**Automatic power-factor cabinet for outdoor walls**

**Who and why**
- Workshops and pumping stations pay for the reactive power of their motors. They need an outdoor low-voltage capacitor bank cabinet that corrects it at the feeder without attention.
- 200 a year. A middle-priced product.

**Supply and connections**
- 400 V, 50 Hz, three phases, neutral and earth; fault current up to 6 kA; surges to 6 kV.
- Feeder from below: one cable, 27 mm thick, with three cores of 25 mm² and two of 16 mm². A 200 N pull on it must not reach the terminals.
- The site's current transformer gives 5 A.
- Hangs on four M10 anchors.

**Performance**
- At least 35 kvar, in steps of at most 12 kvar. The load changes over minutes.
- Each branch carries 1.3 times its rated capacitor current.
- A disconnected capacitor falls to 50 V within 60 s, and is not reconnected sooner.
- Resumes by itself after a mains failure; after a manual stop it waits to be started.

**Place**
- At most 850 mm wide, 850 mm high and 550 mm out from the wall when shut, with handle and cable entry; at most 75 kg.
- Outdoors at -25 to 45 °C, IP44, never repainted.
- Travels by road: 1 g sideways.

**Use and service**
- Volts, amps and the state of each step can be read with the cabinet shut.
- All service from the front; a capacitor is changed with hand tools.
- Any door opens at least 90°. The cabinet's door, left open, stays put in a 5 m/s breeze; fully open, it bears a 30 N push at its edge.
- With everything open, a 12 mm finger touches no live metal. Uncovering the switchgear disconnects the capacitors.

The designer's answer:

### What the feeder asks for

A 10 kvar step draws 10,000 / (√3 × 400) = 14.4 A. Four draw 58 A. With the 1.3 factor these become 18.8 A a branch and 75 A for the bank. At 6 kA the first peak is about 1.7 times as high, 10.2 kA, and that sizes the bar supports.

The losses are put at 85 W. The body has 2.1 m² of skin, so at 5 W/m²K the air inside rises 85 / (2.1 × 5) = 8 K, to about 53 °C on the hottest day. Whether it can do without a fan isn't shown: the sun on the skin and the higher losses at 1.3 times the current must be added, and the result held against the temperature limits of cans and breakers.

### Choices that shape the cabinet

| Question | Taken | Rejected |
|---|---|---|
| Steps | 4 × 10 kvar | 3 × 12.5 is too coarse. 7 × 5 adds three cans, contactors and breakers, for finer steps than the brief asks |
| Switching | Capacitor-duty contactors | Thyristors: about 1 V × 14.4 A × 2 phases × 4 steps = 115 W more heat, for speed that a slow load doesn't need |
| Layout | Cans low in front, switchgear above and behind | Side by side: 340 mm of cans and 624 mm of plate exceed 850 mm |
| Instruments | On a hinged inner panel behind a window | On the outer door: a dozen holes in the weather skin, and a live loom that moves in the rain |
| Controller | Own boards and housing | A plain relay that seals in the start command forgets it in a mains failure; this controller stores it |

The body is 700 × 700 × 400 mm. Cool air enters through the floor, leaves through the top into the hollow roof, and comes out under the front eave.

### Keeping rain out and letting air through

Floor and top each have two screened openings with 0.9 mm slits. The top openings stand on kerbs 8 mm high. The roof falls 1.5° to the back, and its flanges hang below the soffit as a drip edge. Lugs hold the body 35 mm off the wall, so the rear eave drips free.

Round the door opening a 15 mm lip sinks 4 mm into a 12 mm foam gasket, a squeeze of 33%. The shell is stainless 304, because painted steel would first rust at its many cut edges.

### Hanging 75 kg

Take 75 kg at mid-depth, 235 mm from the wall, with lugs 540 mm apart. Each upper lug is pulled by 736 × 235 / 540 / 2 = 160 N. On a 25 mm lever, a 40 × 3 mm section sees about 67 MPa, against a yield of 210 MPa for 304. The 1.5 mm back sheet round the lugs' welds is still to be worked out. With the roof off, eye bolts go into two angles welded to the side walls.

### A door that stays where it is left

A 5 m/s wind on 0.48 m² gives about 9 N, or 3 N·m at the hinges. Disc springs press the upper hinge with about 1.6 kN. On two faces of 5.8 mm mean radius, with friction near 0.24, that brakes with 4.5 N·m. The lower hinge floats 3 mm each way, so only the upper one carries weight.

Both hinges have a stop at 120°. A 30 N push at 690 mm makes 21 N·m. The pressure on a stop grows from zero at the axis to its edge at 7.5 mm, so its mean lever is 5 mm. If one stop takes it all, it bears 4.2 kN. Hence solid milled hinge parts, and a 3 mm wall pillar behind the blocks.

### Bars, faults and fingers

Three copper combs of 20 × 2 mm carry 75 / 40 = 1.9 A/mm². Their 5 × 2 mm pins carry the same density at 18.8 A and enter the breakers directly, which saves a dozen wires.

The bars stand 10 mm apart, face to face. At 6 kA the force is 2×10⁻⁷ × 10,200² / 0.012 × 0.87 × 0.76 = 1.1 kN/m, where 0.76 allows for flat bars so close together. Supports at most 125 mm apart therefore take about 0.14 kN each. A clear shroud closes the bars in, and a surge arrester shares them.

Coils, lamps and controller run on 24 V from a 60 VA transformer. The shut inner panel holds a limit switch 2 mm past its trip point. Opening the panel cuts the coils' current directly, as the stop button does.

### Reaching the cans

Each can stands on one M12 stud. Its nut is 18 mm tall, so that it reaches down to the 10 mm gap between sill and tray, where a spanner passes. The can then lifts out through its retainer.

### Pieces at 200 a year

| Family | Material | Process and what it asks |
|---|---|---|
| Shell, roof, door, tray, brackets | Stainless 304, mostly 1.5 and 2 mm | Laser and press brake; reliefs at corners, welded seams |
| Hinge blocks and knuckles | Stainless 304 | Milled in one set-up each |
| Door frame, pillar | Stainless square tube | Sawn |
| Uprights, bearers, mounting plate | Galvanised steel, 2 mm | Laser and brake; pressed-in nuts, so one hand can bolt them |
| Inner panel | Steel DC01, 1.5 mm | Laser, brake, powder coat |
| Bars | Copper, tinned | Laser; pins bent in one stroke |
| Bar supports, cleats, retainer | Glass-epoxy | Sawn or routed, drilled |
| Controller bezel and case | ABS V0 | Injection moulded; draft and even walls |
| Pane; bar shroud | Polycarbonate | Routed; cut and hot-bent |
| Controller's fascia, display filter and key film | Acrylic; polyester | Laser-cut |
| Gaskets | EPDM foam | Cut from strip and sheet |
| Transformer windings | Enamelled copper | Wound on a bought bobbin |
| Controller's boards | FR4 | Etched and soldered |
| Earth bar; current sensor's link | Copper, tinned | Sawn, drilled and tapped; bent from wire |

Bought: breakers, contactors, capacitors, fuses, arrester, terminals, meters, lamps, buttons, locks, glands, rails, laminations and fasteners.

### Order of building

1. Weld the shell with its posts, studs and hinge blocks.
2. Bolt in uprights and bearers.
3. Build the mounting plate on the bench, pass it in low and lift it to its bolts.
4. Build the tray with cans and transformer, and bring it in tilted.
5. Hang the inner panel and lay its wiring, then hang the door.
6. Bolt on the roof. The feeder and its clip are fitted on site.

### Check against the brief

| Target | Verdict |
|---|---|
| 35 kvar, steps to 12 | Met: 40 kvar in tens |
| 1.3 × current | Met by rating for the 25 A breakers, 32 A contactors and 6 mm² leads; the breakers' derating at 53 °C, or hotter in the sun, and the cans' overload rating are to be confirmed |
| 6 kA | Breakers met by rating, 6 kA at the least; the hold of bars and tails to be tested |
| 6 kV surges | To be tested; bars keep 7.5 mm from steel screws |
| 50 V in 60 s | Missed at the limits: 330 kΩ × 66 µF × ln(566 / 50) = 53 s, or 58 s with resistors and capacitors both 5% high, but 61 s if the mains is 10% high too. Resistors of 270 kΩ would make that 50 s |
| Reclosing delay, restart and stop | To be tested with the controller's program |
| Feeder, 5 A input, anchors | Met: 27 mm gland, 20 A test terminals with a 5 A sensor, 11 mm holes |
| 200 N cable pull | To be tested: the bracket's legs see only 17 MPa, but its spot welds and the clip's grip are unproven |
| Size | Met: 750 wide, 771 high, 495 mm deep |
| 75 kg | Not shown: the estimate, under 70 kg, is still to be summed piece by piece and weighed |
| -25 to 45 °C | To be tested, once the sun on the skin, not counted yet, is worked out |
| IP44 | To be tested |
| No repainting | Met outside by bare stainless steel; the inner panel's powder coat needs a damp-heat test |
| Road transport | To be tested |
| Readable when shut | Met: the clear pane, 546 × 166 mm, spans dials, display and lamps |
| Front service | Met, with the limits below |
| Doors 90° | Met: 120° and 113° |
| 5 m/s; 30 N at the stop | Brake 4.5 N·m against 3 when dry, but its friction must stay above 0.16, to be tested wet and worn; strength of the stops to be tested |
| Finger safety | To be tested |
| Capacitors disconnected | Met by the limit switch |
| Middle price | Not costed; pieces, moulds and labour have to be priced before release |

Weak spots, of which I accept all but the first and the last:
- The door has no stay, so it must be held or shut in a strong wind, as a gust could slam it on whoever works inside. Before release it needs a stay that latches it open; the gust that stay and hinges must bear is to be worked out.
- Fully open, the door reaches 0.35 m past the left side.
- Changing a step breaker means taking off the shroud, three tails and ten support screws.
- The cleats behind the mounting plate are reached only with the plate out.
- Two moulds are a heavy outlay for 200 sets a year. This stays open until they are priced against a bought housing.

design.py (build123d, millimetres) builds the pieces and their assembly, and ends with product, the parts list, where each made piece names the folder of its shop programs. Its other words: bodies: what moves as one, the first standing still; joins: how the copies of a body hold; joints: a tree, each at 0 in the pose drawn; stops: copies that meet at the end of a range; followers: pushed along until they touch; order: each copy with the way it comes from, and how far; show: about six seconds of the product at work; stands: false if it is held, hung or bolted down; mounted: what a wall, door or bench holds; yearly: how many are made in a year; spec: the ratings, loads, sizes and flows of such a product; tools: tool points with their payload; harnesses: wires and cables with their ends, holds and runs, cut to length. Part 1 of 5:

FILE: design.py
"""Outdoor low-voltage capacitor bank cabinet: 400 V, four steps of 10 kvar.

Sizes count from the middle of the body's lower front edge; y runs to the back.
The cabinet hangs with the tip of its supply gland at z = 0.
"""
import math

from build123d import *


# Sheet, seams and holes
SKIN = 1.5
PLATE = 2
SEAM = 0.1  # root gap; the seams and bend reliefs of shell, roof and door are welded tight and ground, but drawn open
CLEAR = {3: 3.4, 4: 4.5, 5: 5.5, 6: 6.6, 12: 13}
STUD_HOLE = 8  # passes the flange of an M6 weld stud
CLINCH_HOLE = {4: 5.4, 5: 6.4, 6: 8.7}
CLINCH_D, CLINCH_H, CLINCH_SHANK = {4: 7.9, 5: 8.7, 6: 11}, {4: 2, 5: 2, 6: 4}, 0.9
BOLT_SLOT = (9.5, 7.5)  # takes up the scatter of the welded shell
PILOT, PILOT_L, BOSS_D = 2.3, 8.6, 5.8  # for 2.9 tapping screws
DRAFT, RIB_DRAFT = 1, 0.5  # degrees, on moulded walls and on ribs and bosses
ROOT_R = 0.4  # at the foot of a rib or boss
NUT_H = {4: 3.2, 6: 5.2, 12: 18}
FLATS = {4: 7, 6: 10, 12: 18}
WASHER_T = 1.6
FLANGE_NUT_H = 6
LUG_T = 1  # palm of a ring lug

# Body
BODY_W = 700
BODY_H = 700
BODY_D = 400
FRAME = 35
LIP = 15
WALL_X = BODY_W / 2 - SKIN
OPENING_X = BODY_W / 2 - FRAME
VENT_W, VENT_D = 180, 70
VENT_X, VENT_Y = 110, 230
SCREEN_T, SCREEN_LAP, COLLAR_H = 0.5, 10, 8
SLIT_W, SLIT_PITCH, SLITS = 0.9, 3, 23
SUPPLY_GLAND = (-255, 360)
SIGNAL_GLAND = (-165, 360)
FEEDER_L = 100  # of the site's cable below the floor
GLANDS = {40: dict(flats=50, high=46, thread=14, nut=9, bore=27), 20: dict(flats=25, high=27, thread=9, nut=6, bore=0)}
HUNG = Pos(0, 0, GLANDS[40]["high"])
WALL_LUG_T, WALL_LUG_W, WALL_LUG_FOOT, WALL_GAP = 3, 40, 40, 35
WALL_LUG_X, WALL_LUG_Z, WALL_HOLE = 335, (80, 620), 11
PILLAR_W, PILLAR_WALL, PILLAR_R, PILLAR_L = 25, 3, 4.5, BODY_H - 4 * SKIN
LIFT_T, LIFT_W, LIFT_LEG, LIFT_L, LIFT_HOLE = 3, 52, 24, 160, 9  # for M8 eye bolts

# Roof
ROOF_W = 750
EAVE_FRONT = 55
EAVE_BACK = 25
ROOF_D = EAVE_FRONT + BODY_D + EAVE_BACK
ROOF_Y = ROOF_D / 2 - EAVE_FRONT
ROOF_H = 26  # its flanges hang below the soffit all round, as a drip edge
ROOF_RISE = 17  # of its middle above the soffit
ROOF_FALL = 1.5  # degrees to the back
SOFFIT_OPEN = (580, 320)
ROOF_GASKET_W, ROOF_GASKET_T, ROOF_GASKET_D, ROOF_DRAIN = 26, 3, 388, 20
ROOF_SPACER_D, ROOF_SPACER_T = 14, 2
SOFFIT_Z = BODY_H + ROOF_SPACER_T
EAVE_SLOT = (6, 24)
EAVE_SLOT_Y = -35
EAVE_GROUPS, EAVE_GROUP_PITCH = 6, 107
EAVE_SLOTS, EAVE_SLOT_PITCH = 4, 20
ROOF_STUD_X, ROOF_STUD_Y, ROOF_STUD_PITCH = 310, 195, 130
ROOF_STUDS = [(x * ROOF_STUD_X, ROOF_STUD_Y + y * ROOF_STUD_PITCH / 2) for x in (-1, 1) for y in (-1, 1)]

# Door
DOOR_W, DOOR_H, DOOR_D = BODY_W, 690, 20
DOOR_T = 2
DOOR_GAP = 5
DOOR_OPEN = 84
DOOR_STOP = 120
STIFFENER_W, TUBE_WALL, TUBE_R = 15, 1.5, 2.5
STIFFENER_L, DOOR_RAIL_L = [size - 2 * DOOR_T - STIFFENER_W - 2 * SEAM for size in (DOOR_H, DOOR_W)]  # between the middles of their mitres
GASKET_L, GASKET_W, GASKET_H, GASKET_R = 654, 16, 12, 2
WINDOW_W, WINDOW_H, WINDOW_R = 570, 190, 30  # over the glazing strip
WINDOW_Z = 530
GLAZING_W, GLAZING_WEB, GLAZING_LIP = 12, 3, 2.5
PANE_T = 3
DOOR_LOCK_X = 292
DOOR_STUD = (-288, 86)  # x and height, door shut
BODY_STUDS = [(80, 126), (260, 505)]  # y and z on the left wall: door braid, main bond

# Concealed door hinges, welded on a jig rod through both bores. The upper one carries and brakes the door; the lower one floats 3 each way
HINGE_R, HINGE_IN, HINGE_Y = 7.5, 10, 15  # the eye, and its axis from the side wall and from the frame
DOOR_AXIS = (HINGE_IN - BODY_W / 2, -HINGE_Y)
HINGE_Z, EYE_H, STOP_H = 230, 12, 20  # the eye's seat, above and below the door's middle
HINGE_LEAN = DOOR_STOP - 90
BUSH_D, BUSH_PRESS, BUSH_L, BUSH_T, BUSH_LEAD = 10, 0.04, 9.5, 1, 0.6
BUSH_BORE = 8.2  # the pin may lean 1.4 degrees in it
HINGE_PIN, SHOULDER_L, PIN_PLAY, END_PLAY = 8, 30, 0.04, 6
DISC_T, DISC_PAIRS, FRICTION_T = 0.8, 3, 0.8
DISC_PITCH = (END_PLAY - FRICTION_T) / DISC_PAIRS
HINGE_SEATS = (BODY_H / 2 - HINGE_Z + END_PLAY / 2, BODY_H / 2 + HINGE_Z)
PIN_THREAD_L, PIN_HEAD, PIN_HEAD_H = 11, 13, 5.5  # ISO 7379
KNUCKLE_R, KNUCKLE_Z = DOOR_GAP + DOOR_D - DOOR_T - HINGE_Y, HINGE_Z + BUSH_T
KNUCKLE_H, KNUCKLE_BORE = 24, SHOULDER_L - EYE_H - BUSH_T - END_PLAY
BORE_LEAD = 0.8  # chamfer at the mouth of both bores
HINGE_NOTCH_W, HINGE_NOTCH_H = 5, 44
PLUG_WELD, PLUG_WELD_X = (28, 10), -333
STUB_L = STIFFENER_L / 2 - KNUCKLE_Z - KNUCKLE_H

# Quarter-turn locks
LOCK_D, LOCK_FLATS, LOCK_PLUG = 19, 16, 13
LOCK_HEAD, LOCK_HEAD_H, WING_H = 23, 3, 13
KEYWAY = (1.8, 7.5)
T_HANDLE_L, T_HANDLE_W, T_HANDLE_H = 80, 11, 34
CAM_W, CAM_T = 18, 6
RAMP_W, RAMP_H = 13, 4.5  # it catches the door where the gasket first touches
DOOR_CAM, PANEL_CAM = 36, 26
DOOR_GRIP = DOOR_D + DOOR_GAP + SKIN

# Inner panel and its posts
PANEL_W, PANEL_H = 590, 202
PANEL_D = 20
PANEL_Y, PANEL_Z = 45, 544
PANEL_GAP = 2
PANEL_STOP = 113
PANEL_GRIP = PANEL_D + SKIN
POST_X = PANEL_W / 2 + PANEL_GAP
POST_FOOT, POST_LIP = 25, 14
HINGE_POST_T = 3
BULLET_D, BULLET_L = 8, 40
BULLET_PIN, BULLET_LIFT = 5, 12
PANEL_AXIS = (-PANEL_W / 2 - PANEL_GAP / 2, PANEL_Y - BULLET_D / 2 - 0.5)
PANEL_HINGE_Z = (PANEL_Z - 62, PANEL_Z + 62)
PANEL_LOCK_X = 267
PANEL_STUD = (-245, 560)
DEVICE_Z, DEVICE_PITCH = 481, 46
DEVICE_X = [-31 + k * DEVICE_PITCH for k in range(6)]  # four lamps, stop, start
DEVICE_D, DEVICE_HOLE = 22, 22.3  # IEC 60947-5-1
DEVICE_HEAD, DEVICE_COLLAR, DEVICE_FRONT = 29, 3, 13
DEVICE_BACK, DEVICE_BORE, BUTTON_TRAVEL = 45, 16, 3
METER_X, METER_Z = (22, 129), 574
METER_FACE, METER_RIM, METER_FRONT, METER_CORNER = 80, 4, 12, 28
METER_PIVOT, POINTER_L = (25, -22), 52
DIAL_Z, METER_ZERO = 6, 29
METER_D, METER_BACK, METER_STUD, METER_POLES = 62, 40, 32, 30
HOOD_ROOM, HOOD_LAP, HOOD_MOUTH = 10, 4, 18  # the cover of a meter's terminals
VT_X, VT_Z, VT_W, VT_H, VT_D = 212, 606, 42, 36, 32  # the voltage transformer, behind the panel
VT_FOOT, VT_STUD, VT_POLE, VT_MOUTH = (80, 24), 31, 10, 22

# Interlock of the inner panel: limit switch to EN 50047
SWITCH_X, SWITCH_Z = 264, 470
SWITCH_W, SWITCH_H, SWITCH_HEAD, SWITCH_TAIL, SWITCH_BOOT, SWITCH_HOLES = 31, 30, 12, 55, 14, 20
PLUNGER_D, PLUNGER_L, PLUNGER_Z, PLUNGER_TIP = 8, 17, 12.5, 17
PLUNGER_PRESS, PLUNGER_TRAVEL = 4, 6  # it trips after 2
SHELF_T, SHELF_W, SHELF_FOOT = 3, 45, 25
SWITCH_Y = PANEL_Y + SKIN + PLUNGER_TIP

# Controller
CONTROLLER_X, CONTROLLER_Z = -143, 557
CONTROLLER_FACE, BEZEL_H = 120, 7
BEZEL_WALL, BEZEL_RIB, GATE_POST, GATE_Y = 2.4, 1.5, 3.5, 49
CUTOUT, CASE_W, CASE_D, CASE_WALL, CASE_R = 113, 112, 75, 2, 4.5
CASE_SEAM = BEZEL_H - BEZEL_WALL - PILOT_L  # case and display board seat here
CASE_BOSS, CASE_WELL = 51, 3.4  # corner screws and the room round them
CASE_VENT, CASE_VENT_Y, CASE_VENT_PITCH, CASE_VENTS = (24, 2), 25, 8, 9
FASCIA_W, FASCIA_T = 115, 1
MEMBRANE_H, MEMBRANE_T = 76, 0.25
DISPLAY_AT, DISPLAY_W, DISPLAY_H = (-22, 19), 33, 14
KEYS = [(10 + 14 * k, -30) for k in range(3)]
KEY_W, KEY_H, KEY_TRAVEL = 11, 10, 0.3
STEP_LEDS = [(-39 + 11.5 * k, -3) for k in range(4)]
STATUS_LEDS = [(10, 22 - 9 * k) for k in range(3)]  # lead, lag, alarm
LED_D, LED_HOLE = 2.9, 3.5
LED_SPACER = 7
BOARD_W, BOARD_H, BOARD_T, BOARD_HOLE = 102, 88, 1.6, 3.2
BOARD_HOLE_X, BOARD_HOLE_Y = 47, 40
BOARD_HOLES = [(x * BOARD_HOLE_X, y * BOARD_HOLE_Y) for x, y in ((-1, 1), (1, 1), (-1, -1), (0, -1), (1, -1))]  # three by the keys and plugs
RELAY_ROOM = 22
RELAY_BOARD_Z = RELAY_ROOM + CASE_WALL - CASE_D  # its parts face the back
HEADERS, HEADER_Y, HEADER_PITCH = [(-22.5, 7), (20, 6)], -28, 5.08  # pluggable terminals: middle and ways
HEADER_RIM, HEADER_WINDOW, HEADER_H = 4.5, 16.5, 12
TERMINAL_STEP_Y, TERMINAL_STEP_Z = -17, RELAY_BOARD_Z - HEADER_H + 0.5
POST_STEP = (BOARD_HOLE_X - 3, BOARD_HOLE_Y - 3)  # its inner corner
RIBBON_AT, RIBBON_L = (14, 34), 110
SENSOR_AT, SENSOR_W, SENSOR_T, SENSOR_EYE, SENSOR_EYE_Z = (-20, 4), 18.2, 10.2, 5, 11  # on the relay board
JUMPER_D, JUMPER_SPAN, JUMPER_R, JUMPER_TAIL, JUMPER_HOLE = 1.4, 16, 2.5, 3, 1.6
JUMPER_ENDS = [(SENSOR_AT[0] + side * JUMPER_SPAN / 2, SENSOR_AT[1]) for side in (-1, 1)]
CLAMP_W, CLAMP_T, CLAMP_L, CLAMP_RELIEF, CLAMP_JACK, JACK_L = 24, 3, 138, 7, 61, 80
CLAMP_HOLES = [(x * 47, y * 6) for x in (-1, 1) for y in (-1, 1)]

# Uprights and mounting plate
UPRIGHT_Y, UPRIGHT_X, UPRIGHT_LEG = 350, 293, 35
UPRIGHT_Z = (89, 675)
UPRIGHT_STUD_Y, UPRIGHT_STUD_Z = 328, (227, 382, 537)
UPRIGHT_SLOT_X, UPRIGHT_SLOT_PITCH = 331, 77.5
PLATE_Y = UPRIGHT_Y - PLATE
PLATE_W, PLATE_Z, PLATE_FLANGE = 624, (421, 690), 14
PLATE_BOLTS = [(x, z) for x in (-303, 303) for z in (437, 655)]
PLATE_FLANGE_L = 580
NOTCH_X, NOTCH_Z, NOTCH_W, NOTCH_R = -156, 628, 84, 8  # the tails' way into the shroud
TRIM_T, TRIM_LEG, TRIM_H = 1, 3, 56

# Rails to IEC 60715 and what sits on them
RAIL_W, RAIL_H, RAIL_T, RAIL_TROUGH = 35, 7.5, 1, 27
RAIL_SLOT, RAIL_PITCH = (15, 5.3), 25
FOOT_H = 5.5
DEVICE_Y = PLATE_Y - RAIL_H + FOOT_H  # the back of a rail device
STEPS, STEP_PITCH = 4, 100
CONTACTOR_X = [-66 + k * STEP_PITCH for k in range(STEPS)]
LOWER_ROW = 450
UPPER_ROW = 582
PLATE_RAIL_X, PLATE_RAIL_L = 64, 428
PLATE_RAIL_SCREWS = (-175, 0, 175)
CONTACTOR_W, CONTACTOR_H, CONTACTOR_POLE = 56, 85, 17
CONTACTOR_SHOULDER, CONTACTOR_D, CONTACTOR_MOUTH, DAMPER_D = 76, 92, 62, 34
DAMPER_W, DAMPER_H = 52, 46
DAMPING_LOOP, DAMPING_LEAD_D = 40, 3
CONTACTOR_SEAM, CARRIER_W, CARRIER_H, CARRIER_L, CARRIER_STROKE = 44, 14, 8, 14, 6
CARRIER_Z = CONTACTOR_D + DAMPER_D + 2 - CARRIER_L
COIL_MOUTH, COIL_PITCH = 16, 7
POLE, MODULE_H, MODULE_SHOULDER, MODULE_NOSE, MODULE_D = 17.8, 85, 49.5, 45, 73.5
MOUTH_W, MOUTH_H, MOUTH_DEEP, MODULE_MOUTH = 9, 8, 12, 34
CONTACT_T, CONTACT_SCREW, SCREW_WELL = 1.2, 5, 4
BREAKER_X = [CONTACTOR_X[1] - 4 * POLE, *CONTACTOR_X[1:]]
FUSE_X = [x + 2 * POLE for x in BREAKER_X[:3]]
ARRESTER_X = BREAKER_X[0] - 3.5 * POLE  # at the fed end of the bars, nearest the earth bar
ARRESTER_D = 85  # over its fused cartridges
NEUTRAL_WAYS, NEUTRAL_PITCH, NEUTRAL_H, NEUTRAL_MOUTH, NEUTRAL_SHOULDER, NEUTRAL_D = 3, 15, 56, 42, 56, 60  # feeder, arrester, control
NEUTRAL_W = NEUTRAL_WAYS * NEUTRAL_PITCH
NEUTRAL_X = CONTACTOR_X[0] - (CONTACTOR_W + NEUTRAL_W) / 2  # under the arrester, beside the main breaker
UPPER_GROUPS = [(ARRESTER_X - 2 * POLE, FUSE_X[1] + POLE / 2), (BREAKER_X[2] - 1.5 * POLE, FUSE_X[2] + POLE / 2), (BREAKER_X[3] - 1.5 * POLE, BREAKER_X[3] + 1.5 * POLE)]
SIGNAL_WAYS, SIGNAL_PITCH, SIGNAL_L, SIGNAL_D = 8, 6.2, 64, 32
EARTH_TERMINAL_X = CONTACTOR_X[1] - (CONTACTOR_W + SIGNAL_PITCH) / 2
LOW_FUSE_X = CONTACTOR_X[2] + (CONTACTOR_W + POLE) / 2
NEUTRAL_TERMINAL_X = LOW_FUSE_X + (POLE + SIGNAL_PITCH) / 2
END_STOP_W, END_STOP_H, END_STOP_SCREW = 9, 18, 8
TOGGLE_Z, TOGGLE_SWING = MODULE_D - 4, 60

# Main breaker, hidden by the inner panel
MAIN_X, MAIN_POLE = -207, 30
MAIN_Z, MAIN_W, MAIN_H, MAIN_D = 488, 90, 130, 68
MAIN_SHOULDER, MAIN_FIX_Y, MAIN_SEAT = 62, 38, 20
MAIN_MOUTH, MAIN_MOUTH_W, MAIN_PAD_L = 40, 10, 16  # box terminals, closed on ferrules of 25 mm2
MAIN_RECESS, MAIN_WELL_D = 12, 6  # all live metal lies this deep in the case
MAIN_PAD_Y = (MAIN_H - MAIN_PAD_L) / 2 - MAIN_RECESS
HANDLE_Z, HANDLE_SWING = 50, 30

# Bars, hidden by the inner panel
BAR_W, BAR_T, PIN_W = 20, 2, 5
BAR_Z = (664, 652, 640)  # undersides of L1, L2, L3
FEED_W, FEED_Y, FEED_PITCH = 18, 328, 26
FEED_X = [NOTCH_X + k * FEED_PITCH for k in (-1, 0, 1)]
PIN_Y = DEVICE_Y - MODULE_MOUTH + MOUTH_H / 2
PIN_TIP = UPPER_ROW + MODULE_H / 2 - 11.5
BAR_Y = PIN_Y - 10 - BAR_W  # front edge
SUPPORT_X = [-207, ARRESTER_X, *[x - POLE / 2 for x in BREAKER_X[1:]]]  # the lugs lie between the first two; 6 kA puts 1.1 kN a metre on a bar
SUPPORTS = len(SUPPORT_X)
SUPPORT_T, SUPPORT_H, SUPPORT_CAP = 10, 55, 6
BAR_R = 3
BAR_START, BAR_END = SUPPORT_X[0] - SUPPORT_T / 2 - BAR_R, BREAKER_X[-1] + POLE + PIN_W / 2
SUPPORT_D = PLATE_Y - BAR_Y
SUPPORT_SLOT = BAR_T + 0.2
SUPPORT_Z = BAR_Z[1] + BAR_T / 2
SUPPORT_SCREW, SHROUD_SCREW = 22.5, 6  # from its middle; the steel screws keep 7.5 from the bars
SHROUD_T, SHROUD_X, SHROUD_PLAY = 3, (-222, 278), 1.5
SHROUD_TOP, SHROUD_LOW = 33, UPPER_ROW + MODULE_NOSE / 2 + SHROUD_PLAY - SUPPORT_Z  # from the supports' middle
SHROUD_Y = BAR_Y - SUPPORT_CAP
SHROUD_D = PLATE_Y - SHROUD_Y - SHROUD_PLAY
EARTH_X, EARTH_Z, EARTH_PITCH, EARTH_L = -280, 515, 20, 120
LINK_W, LINK_T = 15, 6  # the earth bar's section

# Cleats of the tails, behind the mounting plate; 6 kA puts 0.7 kN a metre on a tail
CLEAT_AT = [(-175, 437), (NOTCH_X, 565)]
CLEAT_L, CLEAT_T, CLEAT_D, CLEAT_CAP = 92, 10, 20, 10
CLEAT_SEAT_D, CLEAT_SEAT = 10, 4.2  # two seats close on a tail of 8.7
CLEAT_STUD, CLEAT_STUD_L = 39, 40

# Side terminals
CHANNEL_Y, CHANNEL_Z, CHANNEL_W, CHANNEL_L, CHANNEL_H = 150, 256, 80, 260, 12
SIDE_RAIL_Z, SIDE_RAIL_L, SIDE_RAIL_SCREWS = 246, 220, (-100, 100)
SIDE_X = -WALL_X + CHANNEL_H + RAIL_H - FOOT_H  # the back of a side terminal
TEST_Z, TEST_PITCH, TEST_L, TEST_D = 282, 18, 70, 36
SIGNAL_Z = TEST_Z - 1.5 * TEST_PITCH - SIGNAL_WAYS * SIGNAL_PITCH / 2
TERMINAL_MOUTH, TERMINAL_MOUTH_H, PUSHER_L = 18, 7, 6
SIGNAL_TIERS = (11.5, 21.5)  # two mouths at each end of a way

# Tray, capacitors and retainer
TRAY_W, TRAY_Y, TRAY_Z, TRAY_FLANGE = 660, (85, 270), 55, 10  # a spanner passes between sill and flange to the cans' tall nuts
TRAY_BACK_FLANGE = 18
TRAY_BOLTS = [(x, y) for x in (-320, 320) for y in (125, 245)]
BEARER_X, BEARER_Y, BEARER_LEG = 311, (30, 310), 32
BEARER_STUD_Y, BEARER_STUD_Z = (60, 290), 69
CAN_D, CAN_H, CAN_PITCH, CAN_Y = 70, 230, 90, 122
CAN_X = [-218 + k * CAN_PITCH for k in range(STEPS)]
CAN_GROOVE_Z = 165
CAN_STUD, CAN_STUD_L = 12, 16
CAN_BLOCK_W, CAN_BLOCK_D, CAN_BLOCK_H, CAN_POLE, CAN_MOUTH = 48, 32, 32, 15, 15
CAN_SCREW_Y, CAN_WELL = -7, 8
RESISTOR_W, RESISTOR_D, RESISTOR_H = 38, 8, 16
RETAINER_W, RETAINER_D, RETAINER_T, RETAINER_Z = 400, 92, 3, 179
RETAINER_X = sum(CAN_X) / STEPS
RODS = [(RETAINER_X + side * CAN_PITCH, 100) for side in (-1, 1)]
ROD_TOP, ROD_L = 209, 165
TRAY_EARTH = (40, 178)
INSULATOR_AT, INSULATOR_D, INSULATOR_H = (110, 245), 34, 30  # the post for the transformer's neutral
BOOT_D, BOOT_H, BOOT_WALL, BOOT_BORE, BOOT_MOUTH = 24, 10, 1.5, 11, (17, 5.5)
LUG_SPREAD = 50  # degrees between the post's two lugs

# Control transformer: EI 78 core, 230 / 24 V, 60 VA
TRANSFORMER_X, TRANSFORMER_Y = 223, 188
EI = 78
TONGUE, YOKE, CORE_WINDOW = EI / 3, EI / 6, EI / 2
STACK = 40
CORE_Z = 6
CORE_H = CORE_WINDOW + 2 * YOKE
COIL_Z = CORE_Z + CORE_H / 2
CORE_HOLES = [(x * (EI - YOKE) / 2, COIL_Z + z * (CORE_H - YOKE) / 2) for x in (-1, 1) for z in (-1, 1)]
FOOT_L = 22
FOOT_HOLES = [(x * 22, y * (STACK / 2 + 17)) for x in (-1, 1) for y in (-1, 1)]
BOBBIN_PLAY, BOBBIN_WALL, BOBBIN_CHEEK = 0.25, 1.5, 1.5
PRIMARY_T, BARRIER_T, SECONDARY_T, WRAP_T = 5, 0.5, 4.5, 0.5
PRIMARY = dict(turns=840, wire=0.35, volts=230, amps=0.29)
SECONDARY = dict(turns=94, wire=1.0, volts=24, amps=2.5)
WINDING_H = CORE_WINDOW - 2 * BOBBIN_PLAY - 2 * BOBBIN_CHEEK  # margin tape of 3 at each cheek is drawn as part of both windings
LEDGE_H, LEDGE_Y = 8, STACK / 2 + 7.5
LEDGE_RIB, LEDGE_WALL_Y = 1.2, STACK / 2 + 2.7
TAIL_HOLE, TAIL_OFF, TAG_T, TAG_W, TAG_L = 2.4, 1.2, 0.8, 3, 2  # the windings' ends and their solder tags, 6 from the core
STRIP_W, STRIP_D, STRIP_H, STRIP_WAYS, STRIP_POLE = 74, 11, 17, 4, 20
STRIP_FOOT_W, STRIP_FOOT_H, STRIP_SCREW = 50, 3, 20
COVER_D, COVER_T, COVER_BARB, COVER_CATCH = 4, 1, 0.4, (2, 5)
STRIP_Z = COIL_Z + CORE_WINDOW / 2 - BOBBIN_PLAY + LEDGE_H

# What holds the cables
MOUNT_W, MOUNT_H, TIE_POST_H, LOOP_POST_D = 19, 5, 20, 14
BRIDGE_SPAN, BRIDGE_H, BRIDGE_W, BRIDGE_FOOT = 25, 14, 16, 15
CLIP_D, CLIP_W, CLIP_T, CLIP_LINER, CLIP_BOLT, CLIP_Z = GLANDS[40]["bore"], 15, 1, 2, 25, 90  # its bolt is in view over the tray, left of the cans
CLIP_R = CLIP_D / 2 + CLIP_LINER + CLIP_T
CLIP_SPAN, CLIP_STAND = 80, BODY_D - SKIN - SUPPLY_GLAND[1] - CLIP_R  # of its bracket

UP = (Align.CENTER, Align.CENTER, Align.MIN)
DOWN = (Align.CENTER, Align.CENTER, Align.MAX)
SIDES = (-1, 1)
PHASES = (-1, 0, 1)


def slope(degrees):
    return math.tan(math.radians(degrees))


def folded(plane, t, *corners):
    """Section of a folded sheet that lies to the left of the line through the corners; inside bend radius t."""
    near = [Vector(c) for c in corners]
    ways = [(b - a).normalized() for a, b in zip(near, near[1:])]
    lefts = [Vector(-w.Y, w.X) for w in ways]
    far = [p + (a + b) * (t / (1 + a.dot(b))) for p, a, b in zip(near, lefts[:1] + lefts, lefts + lefts[-1:])]
    with BuildSketch(plane) as section:
        Polygon(*near, *far[::-1], align=None)
        for k in range(1, len(near) - 1):
            outer, inner = (near[k], far[k]) if ways[k - 1].cross(ways[k]).Z > 0 else (far[k], near[k])
            fillet(section.vertices().sort_by_distance(outer)[0], 2 * t)
            fillet(section.vertices().sort_by_distance(inner)[0], t)
    return section.sketch


def pan(w, h, depth, t=SKIN):
    """A sheet with its outer face on z = 0 and four flanges folded down; the corners have round reliefs and lap for welding."""
    bend, relief = 2 * t, t / 2
    with BuildPart() as sheet:
        with BuildSketch() as flat:
            Rectangle(w - 2 * bend, h - 2 * bend)
            with Locations(*flat.vertices()):
                Circle(relief, mode=Mode.SUBTRACT)
        extrude(amount=-t)
        extrude(folded(Plane.XZ, t, (w / 2, -depth), (w / 2, 0), (-w / 2, 0), (-w / 2, -depth)), h / 2 - bend - relief, both=True)
        extrude(folded(Plane.YZ, t, (h / 2, -depth), (h / 2, 0), (-h / 2, 0), (-h / 2, -depth)), w / 2 - bend - relief, both=True)
        with Locations(*[(side * (w - t) / 2, 0, -depth) for side in SIDES]):
            Box(t, h - 2 * t - 4 * SEAM, depth - bend - relief, align=UP)
        with Locations(*[(0, side * (h - t) / 2, -depth) for side in SIDES]):
            Box(w - t, t, depth - bend - relief, align=UP)
    return sheet.part


def hat(span, high, wide):
    """A strip folded to a bridge along x, with a foot at each end for spot welds."""
    x, foot = span / 2, span / 2 + BRIDGE_FOOT
    with BuildPart() as strip:
        extrude(folded(Plane.XZ, SKIN, (foot, SKIN), (x, SKIN), (x, high), (-x, high), (-x, SKIN), (-foot, SKIN)), wide / 2, both=True)
        corners = strip.edges().filter_by(Axis.Z).group_by(Axis.X)
        fillet(corners[0] + corners[-1], 3)
    return strip.part


def square_tube(w, length, wall=TUBE_WALL, r=TUBE_R):
    with BuildPart() as tube:
        with BuildSketch(Plane.YZ):
            RectangleRounded(w, w, r)
            offset(amount=-wall, mode=Mode.SUBTRACT)
        extrude(amount=length / 2, both=True)
    return tube.part


def hexagon(flats, z, high):
    """A hexagon from z upward, its corners turned off."""
    with BuildPart() as prism:
        with Locations((0, 0, z)):
            Cylinder(0.58 * flats, high, align=UP)
        chamfer(prism.edges().filter_by(GeomType.CIRCLE), min(0.06 * flats, high / 4))
        with BuildSketch(Plane.XY.offset(z)):
            RegularPolygon(flats / 2, 6, major_radius=False)
        extrude(amount=high, mode=Mode.INTERSECT)
    return prism.part


def drafted(outline, amount, angle=DRAFT):
    """A level outline drawn up or down; its sides lean in by the angle."""
    level = Plane(origin=outline.face().center(), z_dir=(0, 0, amount))
    with BuildPart() as body:
        extrude(outline, abs(amount), dir=level.z_dir)
        draft(body.faces().filter_by(Plane.XY, reverse=True), level, angle)
    return body.part


def boss(high, d=BOSS_D):
    """A drafted boss with its tip at z = 0 and its root below."""
    with BuildPart() as body:
        Cone(d / 2 + slope(RIB_DRAFT) * high, d / 2, high, align=DOWN)
    return body.part


def pilot(deep):
    """The drafted hole for a tapping screw, with its mouth at z = 0."""
    lean = slope(RIB_DRAFT) * deep / 2
    with BuildPart() as hole:
        Cone(PILOT / 2 - lean, PILOT / 2 + lean, deep, align=DOWN)
    return hole.part


def lock_hole(x, y):
    """The double-D hole of a quarter-turn lock."""
    with BuildSketch() as hole:
        with Locations((x, y)):
            Circle(LOCK_D / 2 + 0.1)
            Rectangle(2 * LOCK_D, LOCK_FLATS + 0.2, mode=Mode.INTERSECT)
    return hole.sketch


# ---------------------------------------------------------------- shell


def make_body_wrap():
    """Back, sides, side frames and their lips in one blank, mitred to the floor and top."""
    x, lip, bend = BODY_W / 2, OPENING_X + SKIN, 2 * SKIN
    with BuildPart() as wrap:
        extrude(folded(Plane.XY, SKIN, (lip, -LIP), (lip, 0), (x, 0), (x, BODY_D), (-x, BODY_D), (-x, 0), (-lip, 0), (-lip, -LIP)), BODY_H)
        with BuildSketch(Plane.XZ.offset(-bend)):
            half = [(x - bend, 0), (x - bend, bend), (OPENING_X + bend, FRAME - bend)]
            outline = half + [(-u, v) for u, v in half[::-1]]
            Polygon(*outline, align=None)
            Polygon(*[(-u, BODY_H - v) for u, v in outline], align=None)
        extrude(amount=LIP + bend, mode=Mode.SUBTRACT)
        with BuildSketch(Plane.XZ):  # plug welds to the pillar, ground flush under the hinge blocks
            with Locations(*[(PLUG_WELD_X, z + side * (STOP_H - EYE_H) / 2) for side, z in zip(SIDES, HINGE_SEATS)]):
                SlotOverall(*PLUG_WELD, rotation=90)
        extrude(amount=-SKIN, mode=Mode.SUBTRACT)
    return wrap.part


def end_plate():
    """Floor or top, with its rail of the front frame."""
    x, lip, bend = BODY_W / 2 - SEAM, FRAME - SKIN, 2 * SKIN
    with BuildPart() as plate:
        extrude(folded(Plane.YZ, SKIN, (-LIP, lip), (0, lip), (0, 0), (FRAME, 0)), x - bend, both=True)
        with BuildSketch(Plane.XZ.offset(-bend)):
            Polygon((x - bend, bend), (x - bend, FRAME), (x - FRAME, FRAME), (x - FRAME, FRAME - bend), (x - FRAME + bend, FRAME - bend), align=None)
            mirror(about=Plane.YZ)
        extrude(amount=LIP + bend, mode=Mode.SUBTRACT)
        with BuildSketch() as deck:
            with Locations((0, bend + SKIN)):
                Rectangle(2 * (WALL_X - SEAM), BODY_D - 2 * bend - SEAM, align=(Align.CENTER, Align.MIN))
            fillet(deck.vertices().group_by(Axis.Y)[-1], SKIN)
        extrude(amount=SKIN)
        with BuildSketch():  # air passes here
            with Locations(*[(side * VENT_X, VENT_Y) for side in SIDES]):
                RectangleRounded(VENT_W, VENT_D, 3)
        extrude(amount=SKIN, mode=Mode.SUBTRACT)
    return plate.part


def make_body_floor():
    with BuildPart() as floor:
        add(end_plate())
        for size, at in ((40, SUPPLY_GLAND), (20, SIGNAL_GLAND)):  # gland holes M40 and M20
            with Locations(at):
                Hole((size + 0.3) / 2)
    return floor.part


def make_body_top():
    with BuildPart() as top:
        add(end_plate())
        with Locations(*ROOF_STUDS):
            Hole(LIFT_HOLE / 2)
    return top.part


def make_lifting_angle():
    """With the roof off, eye bolts and nuts take the place of its studs and lift the cabinet by its side walls"""
    wall = WALL_X - ROOF_STUD_X
    with BuildPart() as angle:
        extrude(folded(Plane.XZ, LIFT_T, (wall, -LIFT_LEG), (wall, 0), (wall - LIFT_W, 0)), LIFT_L / 2, both=True)
        fillet(angle.edges().filter_by(Axis.Z).group_by(Axis.X)[0], 6)
        with GridLocations(0, ROOF_STUD_PITCH, 1, 2):
            Hole(LIFT_HOLE / 2)
    return angle.part


def make_hinge_pillar():
    """Stitch-welded into the corner and plug-welded behind each of the door's hinges, it takes the moment of their stops"""
    return square_tube(PILLAR_W, PILLAR_L, PILLAR_WALL, PILLAR_R)


def make_vent_screen():
    """Slits under 1 mm keep insects and wires out"""
    with BuildPart() as screen:
        with BuildSketch():
            RectangleRounded(VENT_W + 2 * SCREEN_LAP, VENT_D + 2 * SCREEN_LAP, 3)
            with GridLocations(VENT_W / 2, SLIT_PITCH, 2, SLITS):
                Rectangle(VENT_W / 2 - 5, SLIT_W, mode=Mode.SUBTRACT)
        extrude(amount=SCREEN_T)
    return screen.part


def make_vent_collar():
    """A kerb, welded tight round each opening in the top; it carries the screen"""
    rim = SCREEN_LAP + 2 * SKIN
    with BuildPart() as collar:
        add(pan(VENT_W + 2 * rim, VENT_D + 2 * rim, COLLAR_H))
        with BuildSketch():
            RectangleRounded(VENT_W, VENT_D, 3)
        extrude(amount=-SKIN, mode=Mode.SUBTRACT)
    return collar.part


def make_wall_lug():
    """Holds the cabinet off the wall, so that the rear eave drips free"""
    t = WALL_LUG_T
    with BuildPart() as lug:
        extrude(folded(Plane.XY, t, (-WALL_LUG_FOOT, 0), (0, 0), (0, WALL_GAP - t), (WALL_LUG_FOOT, WALL_GAP - t)), WALL_LUG_W / 2, both=True)
        fillet(lug.edges().filter_by(Axis.Y).group_by(Axis.X)[-1], 6)
        with Locations(Location((WALL_LUG_FOOT - 15, WALL_GAP, 0), (90, 0, 0))):
            Hole(WALL_HOLE / 2)
    return lug.part


def make_hinge_post():
    """Carries the open panel alone; its foot has three stitch welds along each edge"""
    w = WALL_X - POST_X
    with BuildPart() as post:
        extrude(folded(Plane.XY, HINGE_POST_T, (-w, POST_FOOT), (-w, 0), (0, 0), (0, PANEL_D)), PANEL_H / 2, both=True)
    return post.part


def make_latch_post():
    """The panel shuts on the front of its lip, and the cam turns in behind."""
    w = WALL_X - POST_X
    with BuildPart() as post:
        extrude(folded(Plane.XY, SKIN, (-POST_LIP, PANEL_D), (0, PANEL_D), (0, 0), (w, 0), (w, POST_FOOT)), PANEL_H / 2, both=True)
    return post.part


def make_terminal_channel():
    y = CHANNEL_W / 2
    with BuildPart() as channel:
        extrude(folded(Plane.YZ, PLATE, (y, 0), (y, CHANNEL_H), (-y, CHANNEL_H), (-y, 0)), CHANNEL_L / 2, both=True)
        with Locations(*[(CHANNEL_Z - SIDE_RAIL_Z + x, 0) for x in SIDE_RAIL_SCREWS]):
            Hole(CLINCH_HOLE[5] / 2)
    return channel.part


def make_roof():
    """A shallow pan; it is welded on the soffit aslant, so that rain runs to the back."""
    with BuildPart() as roof:
        with Locations((0, 0, ROOF_RISE)):
            add(pan(ROOF_W, ROOF_D, ROOF_H))
    return roof.part


def make_roof_gasket():
    """The soffit squeezes it down to the spacers; what drips inside it leaves by the gap under the front eave"""
    with BuildPart() as gasket:
        with BuildSketch():
            with Locations((0, BODY_D / 2)):
                RectangleRounded(2 * ROOF_STUD_X + ROOF_GASKET_W, ROOF_GASKET_D, 10)
                RectangleRounded(2 * ROOF_STUD_X - ROOF_GASKET_W, ROOF_GASKET_D - 2 * ROOF_GASKET_W, 5, mode=Mode.SUBTRACT)
            Rectangle(ROOF_DRAIN, BODY_D, mode=Mode.SUBTRACT)
            with Locations(*ROOF_STUDS):
                Circle(ROOF_SPACER_D / 2, mode=Mode.SUBTRACT)
        extrude(amount=ROOF_GASKET_T)
    return gasket.part


def make_soffit():
    """Closes the eaves from below; warm air leaves by the slots at the front."""
    with BuildPart() as soffit:
        with BuildSketch():
            with Locations((0, ROOF_Y)):
                Rectangle(ROOF_W - 2 * (SKIN + SEAM), ROOF_D - 2 * (SKIN + SEAM))
            with Locations((0, BODY_D / 2)):
                RectangleRounded(*SOFFIT_OPEN, 10, mode=Mode.SUBTRACT)
            with Locations((0, EAVE_SLOT_Y)), GridLocations(EAVE_GROUP_PITCH, 0, EAVE_GROUPS, 1), GridLocations(EAVE_SLOT_PITCH, 0, EAVE_SLOTS, 1):
                SlotOverall(*EAVE_SLOT[::-1], rotation=90, mode=Mode.SUBTRACT)
        extrude(amount=SKIN)
    return soffit.part


def make_gland(size):
    """Cable gland with its dome nut and seal; the small one is shut by a blanking plug"""
    g = GLANDS[size]
    with BuildPart() as gland:
        Cylinder(0.47 * g["flats"], g["high"], align=UP)
        fillet(gland.edges().sort_by(Axis.Z)[-1], 0.17 * g["flats"])
        add(hexagon(g["flats"], 0, 0.22 * g["high"]))
        add(hexagon(g["flats"], 0.3 * g["high"], 0.35 * g["high"]))
        Cylinder(size / 2, g["thread"], align=DOWN)
        if g["bore"]:
            Hole(g["bore"] / 2)
    return gland.part


def make_gland_nut(size):
    with BuildPart() as nut:
        add(hexagon(GLANDS[size]["flats"], 0, GLANDS[size]["nut"]))
        Hole(size / 2)
    return nut.part


# ---------------------------------------------------------------- door


def window_outline(z, inset):
    with BuildSketch(Plane.XY.offset(z)) as outline:
        RectangleRounded(WINDOW_W - 2 * inset, WINDOW_H - 2 * inset, WINDOW_R - inset)
    return outline.sketch


def make_door():
    with BuildPart() as door:
        add(pan(DOOR_W, DOOR_H, DOOR_D, DOOR_T))
        extrude(Pos(0, WINDOW_Z - BODY_H / 2) * window_outline(0, (GLAZING_W - GLAZING_WEB) / 2), -DOOR_T, mode=Mode.SUBTRACT)
        extrude(lock_hole(DOOR_LOCK_X, 0), -DOOR_T, mode=Mode.SUBTRACT)
        with BuildSketch():  # the hinges pass through the flange
            with Locations((-DOOR_W / 2, 0)), GridLocations(0, 2 * (KNUCKLE_Z + KNUCKLE_H + SEAM) - HINGE_NOTCH_H, 1, 2):
                RectangleRounded(2 * HINGE_NOTCH_W, HINGE_NOTCH_H, 0.8)
        extrude(amount=-DOOR_D, mode=Mode.SUBTRACT)
    return door.part


def door_tube(length, start=45):
    """A part of the frame between the door's flange and its gasket; it starts at the given angle and ends in a mitre"""
    x, y = length / 2, STIFFENER_W
    with BuildPart() as tube:
        add(square_tube(STIFFENER_W, length + 2 * y))
        with BuildSketch():
            Polygon((x + y, y), (-x - slope(start) * y, y), (slope(start) * y - x, -y), (x - y, -y), align=None)
        extrude(amount=STIFFENER_W, both=True, mode=Mode.INTERSECT)
    return tube.part


def make_door_stiffener():
    return door_tube(STIFFENER_L)


def make_door_rail():
    return door_tube(DOOR_RAIL_L)


def make_door_stub():
    """Leads the moment of the stop from a knuckle into a rail"""
    return door_tube(STUB_L, start=0)


def make_glazing_strip():
    """H-section rubber: the outer groove grips the door, the inner one the pane; its lips are drawn as they lie when squeezed"""
    t, groove = PANE_T + 2 * GLAZING_LIP, (GLAZING_W - GLAZING_WEB) / 2
    with BuildPart() as strip:
        extrude(window_outline(0, 0), t / 2, both=True)
        extrude(window_outline(0, GLAZING_W), t / 2, both=True, mode=Mode.SUBTRACT)
        fillet(strip.edges().group_by(Axis.Z)[0] + strip.edges().group_by(Axis.Z)[-1], 2)
        extrude(window_outline(0, 0) - window_outline(0, groove), DOOR_T / 2, both=True, mode=Mode.SUBTRACT)
        extrude(window_outline(0, GLAZING_W - groove), PANE_T / 2, both=True, mode=Mode.SUBTRACT)
    return strip.part


def make_window_pane():
    with BuildPart() as pane:
        extrude(window_outline(0, (GLAZING_W + GLAZING_WEB) / 2 + 0.5), PANE_T)
    return pane.part


def make_door_gasket():
    """A mitred strip of EPDM sponge to ASTM D1056 2A0, under 14 kPa; 140 N at the lock sink the frame's lip 4 into it."""
    with BuildPart() as gasket:
        with BuildSketch(Plane.YZ) as section:
            Rectangle(GASKET_W, GASKET_H)
            fillet(section.vertices().group_by(Axis.Y)[0], GASKET_R)
        extrude(amount=GASKET_L / 2, both=True)
        with BuildSketch():
            x, y = GASKET_L / 2, GASKET_W / 2
            Polygon((x, y), (-x, y), (GASKET_W - x, -y), (x - GASKET_W, -y), align=None)
        extrude(amount=GASKET_H, both=True, mode=Mode.INTERSECT)
    return gasket.part


def make_upper_hinge_block():
    """Its slanted foot is welded on the frame. The eye holds the bush, and the step behind it stops the door."""
    reach, rise = HINGE_Y / math.cos(math.radians(HINGE_LEAN)), HINGE_R * slope(HINGE_LEAN)
    with BuildPart() as block:
        with BuildSketch(Plane.XY.offset(-EYE_H)):
            Circle(HINGE_R)
            Polygon((-HINGE_R, 0), (HINGE_R, 0), (HINGE_R, reach + rise), (-HINGE_R, reach - rise), align=None)
        extrude(amount=EYE_H + STOP_H)
        Box(2 * HINGE_IN, 2 * HINGE_IN, STOP_H, align=UP, mode=Mode.SUBTRACT)
        CounterSinkHole(BUSH_D / 2, BUSH_D / 2 + BORE_LEAD, EYE_H, 90)
    return block.part


def make_lower_hinge_block():
    with BuildPart() as block:
        mirror(make_upper_hinge_block(), about=Plane.XY)
    return block.part


def make_upper_hinge_knuckle():
    """Welded into the door's notch, flush with the flange; this flank meets the block's step when the door is fully open."""
    with BuildPart() as knuckle:
        with BuildSketch() as outline:
            with Locations((-HINGE_IN, 0)):
                Rectangle(HINGE_IN + KNUCKLE_R, 2 * KNUCKLE_R, align=(Align.MIN, Align.CENTER))
            fillet(outline.vertices().group_by(Axis.Y)[-1].sort_by(Axis.X)[0], KNUCKLE_R)
            fillet(outline.vertices().group_by(Axis.Y)[-1].sort_by(Axis.X)[-1], KNUCKLE_R / 2)
        extrude(amount=KNUCKLE_H)
        with Locations(Rot(180, 0, 0)):
            CounterSinkHole(HINGE_PIN / 2, HINGE_PIN / 2 + BORE_LEAD, KNUCKLE_BORE, 90)
        Hole(6 / 2)  # M6
    return knuckle.part


def make_lower_hinge_knuckle():
    with BuildPart() as knuckle:
        mirror(make_upper_hinge_knuckle(), about=Plane.XY)
    return knuckle.part


def make_hinge_pin():
    """Shoulder screw to ISO 7379; its shoulder sits in the knuckle's bore, and its head keeps the door from lifting"""
    with BuildPart() as pin:
        Cylinder(6 / 2, PIN_THREAD_L, align=DOWN)
        Cylinder((HINGE_PIN - PIN_PLAY) / 2, SHOULDER_L, align=UP)
        with Locations((0, 0, SHOULDER_L)):
            Cylinder(PIN_HEAD / 2, PIN_HEAD_H, align=UP)
        ends = pin.edges().filter_by(GeomType.CIRCLE).sort_by(Axis.Z)
        chamfer([ends[0], ends[-1]], 0.6)
        with BuildSketch(pin.faces().sort_by(Axis.Z)[-1]):
            RegularPolygon(4 / 2, 6, major_radius=False)
        extrude(amount=-3.3, mode=Mode.SUBTRACT)
    return pin.part


def make_hinge_bush():
    """Flanged bronze bush, run dry; the door's weight turns on its flange"""
    with BuildPart() as bush:
        with Locations((0, 0, BUSH_T - BUSH_L)):
            Cylinder((BUSH_D + BUSH_PRESS) / 2, BUSH_L, align=UP)
        chamfer(bush.edges().filter_by(GeomType.CIRCLE).sort_by(Axis.Z)[0], BUSH_LEAD, BUSH_LEAD * slope(20), reference=bush.faces().filter_by(GeomType.CYLINDER)[0])
        Cylinder(HINGE_R, BUSH_T, align=UP)
        Hole(BUSH_BORE / 2)
        chamfer(bush.edges().filter_by(GeomType.CIRCLE).group_by(Axis.Z)[-1].sort_by(SortBy.RADIUS)[0], 0.3)
    return bush.part


def make_hinge_spring():
    """Disc spring, 1.2 high when free and drawn as pressed. Three nested pairs give 1.6 kN, and brake the door with 4.5 N m"""
    inner, cone = BUSH_BORE / 2, DISC_PITCH - 2 * DISC_T
    with BuildPart() as disc:
        with BuildSketch(Plane.XZ):
            Polygon((inner, 0), (HINGE_R, cone), (HINGE_R, cone + DISC_T), (inner, DISC_T), align=None)
        revolve(axis=Axis.Z)
    return disc.part


def make_lock_barrel(grip):
    """The sealing washer of the door's lock is drawn as part of the head"""
    with BuildPart() as barrel:
        Cylinder(LOCK_D / 2, grip - 0.1, align=DOWN)
        Box(LOCK_D, LOCK_FLATS, 2 * grip, mode=Mode.INTERSECT)
        Cylinder(LOCK_HEAD / 2, LOCK_HEAD_H, align=UP)
        chamfer(barrel.edges().group_by(Axis.Z)[-1], 1.2)
        Hole(LOCK_PLUG / 2 + 0.05)
    return barrel.part


def lock_plug(grip):
    """Its square end drives the cam."""
    with BuildPart() as plug:
        with Locations((0, 0, LOCK_HEAD_H)):
            Cylinder(LOCK_D / 2 - 1, 2, align=UP)
            Cylinder(LOCK_PLUG / 2, grip + LOCK_HEAD_H, align=DOWN)
        with Locations((0, 0, -grip - CAM_T)):
            Box(8, 8, CAM_T, align=UP)
            Cylinder(4 / 2, 10, align=UP, mode=Mode.SUBTRACT)  # M4
    return plug.part


def make_panel_latch_knob():
    with BuildPart() as knob:
        with BuildSketch(Plane.XY.offset(LOCK_HEAD_H)):
            SlotOverall(LOCK_HEAD, 5, rotation=90)
        extrude(amount=WING_H)
        fillet(knob.edges().group_by(Axis.Z)[-1], 1.5)
        add(lock_plug(PANEL_GRIP))
    return knob.part


def make_door_lock_knob():
    """A T-handle round a key cylinder"""
    with BuildPart() as knob:
        with BuildSketch(Plane.XY.offset(T_HANDLE_H)):
            SlotOverall(T_HANDLE_L, T_HANDLE_W, rotation=90)
        extrude(amount=-T_HANDLE_W)
        fillet(knob.edges().filter_by(Plane.XY), 3)
        add(lock_plug(DOOR_GRIP))
        with Locations((0, 0, LOCK_HEAD_H)):
            Cylinder(LOCK_D / 2 - 1, T_HANDLE_H - LOCK_HEAD_H + 1, align=UP)
        chamfer(knob.edges().sort_by(Axis.Z)[-1], 0.6)
        with BuildSketch(knob.faces().sort_by(Axis.Z)[-1]):
            Rectangle(*KEYWAY)
        extrude(amount=-WING_H, mode=Mode.SUBTRACT)
    return knob.part


def make_lock_cam(reach):
    with BuildPart() as cam:
        with BuildSketch() as outline:
            Circle(CAM_W / 2)
            Rectangle(reach, CAM_W, align=(Align.MIN, Align.CENTER))
            fillet(outline.vertices().group_by(Axis.X)[-1], 5)
            Rectangle(8, 8, mode=Mode.SUBTRACT)
        extrude(amount=-CAM_T)
        with BuildSketch(Plane.YZ.offset(CAM_W / 2 + 2)):  # lead-in ramp
            Polygon((CAM_W / 2 - RAMP_W, 0), (CAM_W / 2, -RAMP_H), (CAM_W / 2, 0), align=None)
        extrude(amount=reach, dir=(1, 0, 0), mode=Mode.SUBTRACT)
    return cam.part


def make_lock_nut():
    with BuildPart() as nut:
        add(hexagon(22, 0, 3))
        Hole(LOCK_D / 2)
    return nut.part

# ---------------------------------------------------------------- inner panel


def make_inner_panel():
    with BuildPart() as panel:
        add(pan(PANEL_W, PANEL_H, PANEL_D))
        with BuildSketch():
            with Locations((CONTROLLER_X, CONTROLLER_Z - PANEL_Z)):
                Rectangle(CUTOUT, CUTOUT)
            with Locations(*[(x, METER_Z - PANEL_Z) for x in METER_X]):
                Circle(METER_D / 2 + 0.5)
                with Locations(*[(side * METER_STUD, side * METER_STUD) for side in SIDES]):
                    Circle(CLEAR[4] / 2)
            with Locations(*[(x, DEVICE_Z - PANEL_Z) for x in DEVICE_X]):
                Circle(DEVICE_HOLE / 2)
        extrude(amount=-SKIN, mode=Mode.SUBTRACT)
        extrude(lock_hole(PANEL_LOCK_X, 0), -SKIN, mode=Mode.SUBTRACT)
    return panel.part


def bullet_half(side):
    """Half a weld-on hinge with its welding flat: -1 the lower one on the post, 1 the upper one on the panel."""
    with BuildPart() as half:
        Cylinder(BULLET_D / 2, BULLET_L / 2, align=UP if side > 0 else DOWN)
        fillet(half.edges().filter_by(GeomType.CIRCLE).sort_by(lambda e: side * e.center().Z)[-1], 2.5)
        with Locations((side * (BULLET_D / 2 + 0.5), PANEL_Y - PANEL_AXIS[1], side * (BULLET_L / 4 - 1))):
            Box(BULLET_D - 1, 2.5, BULLET_L / 2 - 4, align=(Align.CENTER, Align.MAX, Align.CENTER))
    return half.part


def make_panel_hinge_pin_half():
    with BuildPart() as half:
        add(bullet_half(-1))
        Cylinder(BULLET_PIN / 2 - 0.05, BULLET_LIFT, align=UP)
        chamfer(half.edges().sort_by(Axis.Z)[-1], 0.6)
    return half.part


def make_panel_hinge_socket_half():
    with BuildPart() as half:
        add(bullet_half(1))
        Cylinder(BULLET_PIN / 2, BULLET_LIFT + 1, align=UP, mode=Mode.SUBTRACT)
    return half.part


def make_switch_bracket():
    """A shelf for the interlock; its foot is spot-welded on the side wall, behind the latch post"""
    wall, side, back = WALL_X - SWITCH_X, SWITCH_W / 2 + 1, SWITCH_TAIL - 1
    with BuildPart() as bracket:
        extrude(folded(Plane.XZ.offset(-back), SHELF_T, (side, -SHELF_T), (wall, -SHELF_T), (wall, SHELF_FOOT)), SHELF_W)
        with BuildSketch() as shelf:
            with Locations((0, back)):
                Rectangle(2 * side, back + SWITCH_HEAD, align=(Align.CENTER, Align.MAX))
            fillet(shelf.vertices().sort_by_distance((side, back))[1:], 3)
            with GridLocations(SWITCH_HOLES, 0, 2, 1):  # the switch is set in these slots
                SlotCenterToCenter(3, CLEAR[4], rotation=90, mode=Mode.SUBTRACT)
        extrude(amount=-SHELF_T)
    return bracket.part


def make_interlock_switch():
    """The shut panel holds it closed; when it opens, the contactors lose their 24 V"""
    with BuildPart() as switch:
        with BuildSketch():
            with Locations((0, -SWITCH_HEAD)):
                RectangleRounded(SWITCH_W, SWITCH_HEAD + SWITCH_TAIL, 2, align=(Align.CENTER, Align.MIN))
            with GridLocations(SWITCH_HOLES, 0, 2, 1):
                Circle(4.3 / 2, mode=Mode.SUBTRACT)
        extrude(amount=SWITCH_H)
        with BuildSketch(Plane.XY.offset(SWITCH_H)):  # lid
            with Locations((0, SWITCH_TAIL - 2)):
                RectangleRounded(SWITCH_W - 4, SWITCH_TAIL - SWITCH_HEAD, 2, align=(Align.CENTER, Align.MAX))
        extrude(amount=1)
        with Locations(Location((0, SWITCH_TAIL, SWITCH_H / 2), (-90, 0, 0))):
            Cone(8, 5, SWITCH_BOOT, align=UP)
        with Locations(Location((0, -SWITCH_HEAD, PLUNGER_Z), (-90, 0, 0))):
            Cylinder(PLUNGER_D / 2 + 0.1, PLUNGER_L - 2, align=UP, mode=Mode.SUBTRACT)
    return switch.part


def make_interlock_plunger():
    with BuildPart() as plunger:
        Cylinder(PLUNGER_D / 2, PLUNGER_L, align=DOWN)
        fillet(plunger.edges().sort_by(Axis.Z)[-1], 2)
    return plunger.part


def make_lamp_body():
    """A 22 mm device with two screw terminals at its back."""
    with BuildPart() as body:
        Cylinder(DEVICE_HEAD / 2, DEVICE_COLLAR, align=UP)
        Cylinder(DEVICE_D / 2, DEVICE_BACK, align=DOWN)
        with Locations(*[(side * DEVICE_D / 5, 0, -DEVICE_BACK) for side in SIDES]):
            Box(6, 7, 8, align=UP, mode=Mode.SUBTRACT)
        with Locations((0, 0, DEVICE_COLLAR)):
            Cylinder(DEVICE_BORE / 2, 10, align=DOWN, mode=Mode.SUBTRACT)
    return body.part


def make_lamp_lens():
    with BuildPart() as lens:
        with Locations((0, 0, DEVICE_COLLAR)):
            Cylinder(DEVICE_HEAD / 2 - 0.5, DEVICE_FRONT - DEVICE_COLLAR, align=UP)
            Cylinder(DEVICE_BORE / 2, 5, align=DOWN)  # screws into the body
        fillet(lens.edges().sort_by(Axis.Z)[-1], 3.5)
    return lens.part


def make_button_body():
    with BuildPart() as body:
        add(make_lamp_body())
        with Locations((0, 0, DEVICE_COLLAR)):
            Cylinder(DEVICE_BORE / 2 + 0.1, 10 + BUTTON_TRAVEL, align=DOWN, mode=Mode.SUBTRACT)
    return body.part


def make_button_cap():
    with BuildPart() as cap:
        with Locations((0, 0, DEVICE_COLLAR + BUTTON_TRAVEL)):
            Cylinder(DEVICE_HEAD / 2 - 0.5, DEVICE_FRONT - DEVICE_COLLAR - BUTTON_TRAVEL, align=UP)
            fillet(cap.edges().sort_by(Axis.Z)[-1], 3.5)
            Cylinder(DEVICE_BORE / 2, 10 + BUTTON_TRAVEL, align=DOWN)
    return cap.part


def make_ring_nut():
    with BuildPart() as nut:
        with BuildSketch():
            Circle(DEVICE_HEAD / 2)
            with PolarLocations(DEVICE_HEAD / 2 + 0.5, 12):
                Circle(1.5, mode=Mode.SUBTRACT)
            Circle(DEVICE_D / 2, mode=Mode.SUBTRACT)
        extrude(amount=5)
    return nut.part


def meter_window(z):
    """What the meter's rim leaves open; the cut corner covers the movement."""
    with BuildSketch(Plane.XY.offset(z)) as window:
        Rectangle(METER_FACE - 2 * METER_RIM, METER_FACE - 2 * METER_RIM)
        chamfer(window.vertices().group_by(Axis.Y)[0].sort_by(Axis.X)[-1], METER_CORNER)
    return window.sketch
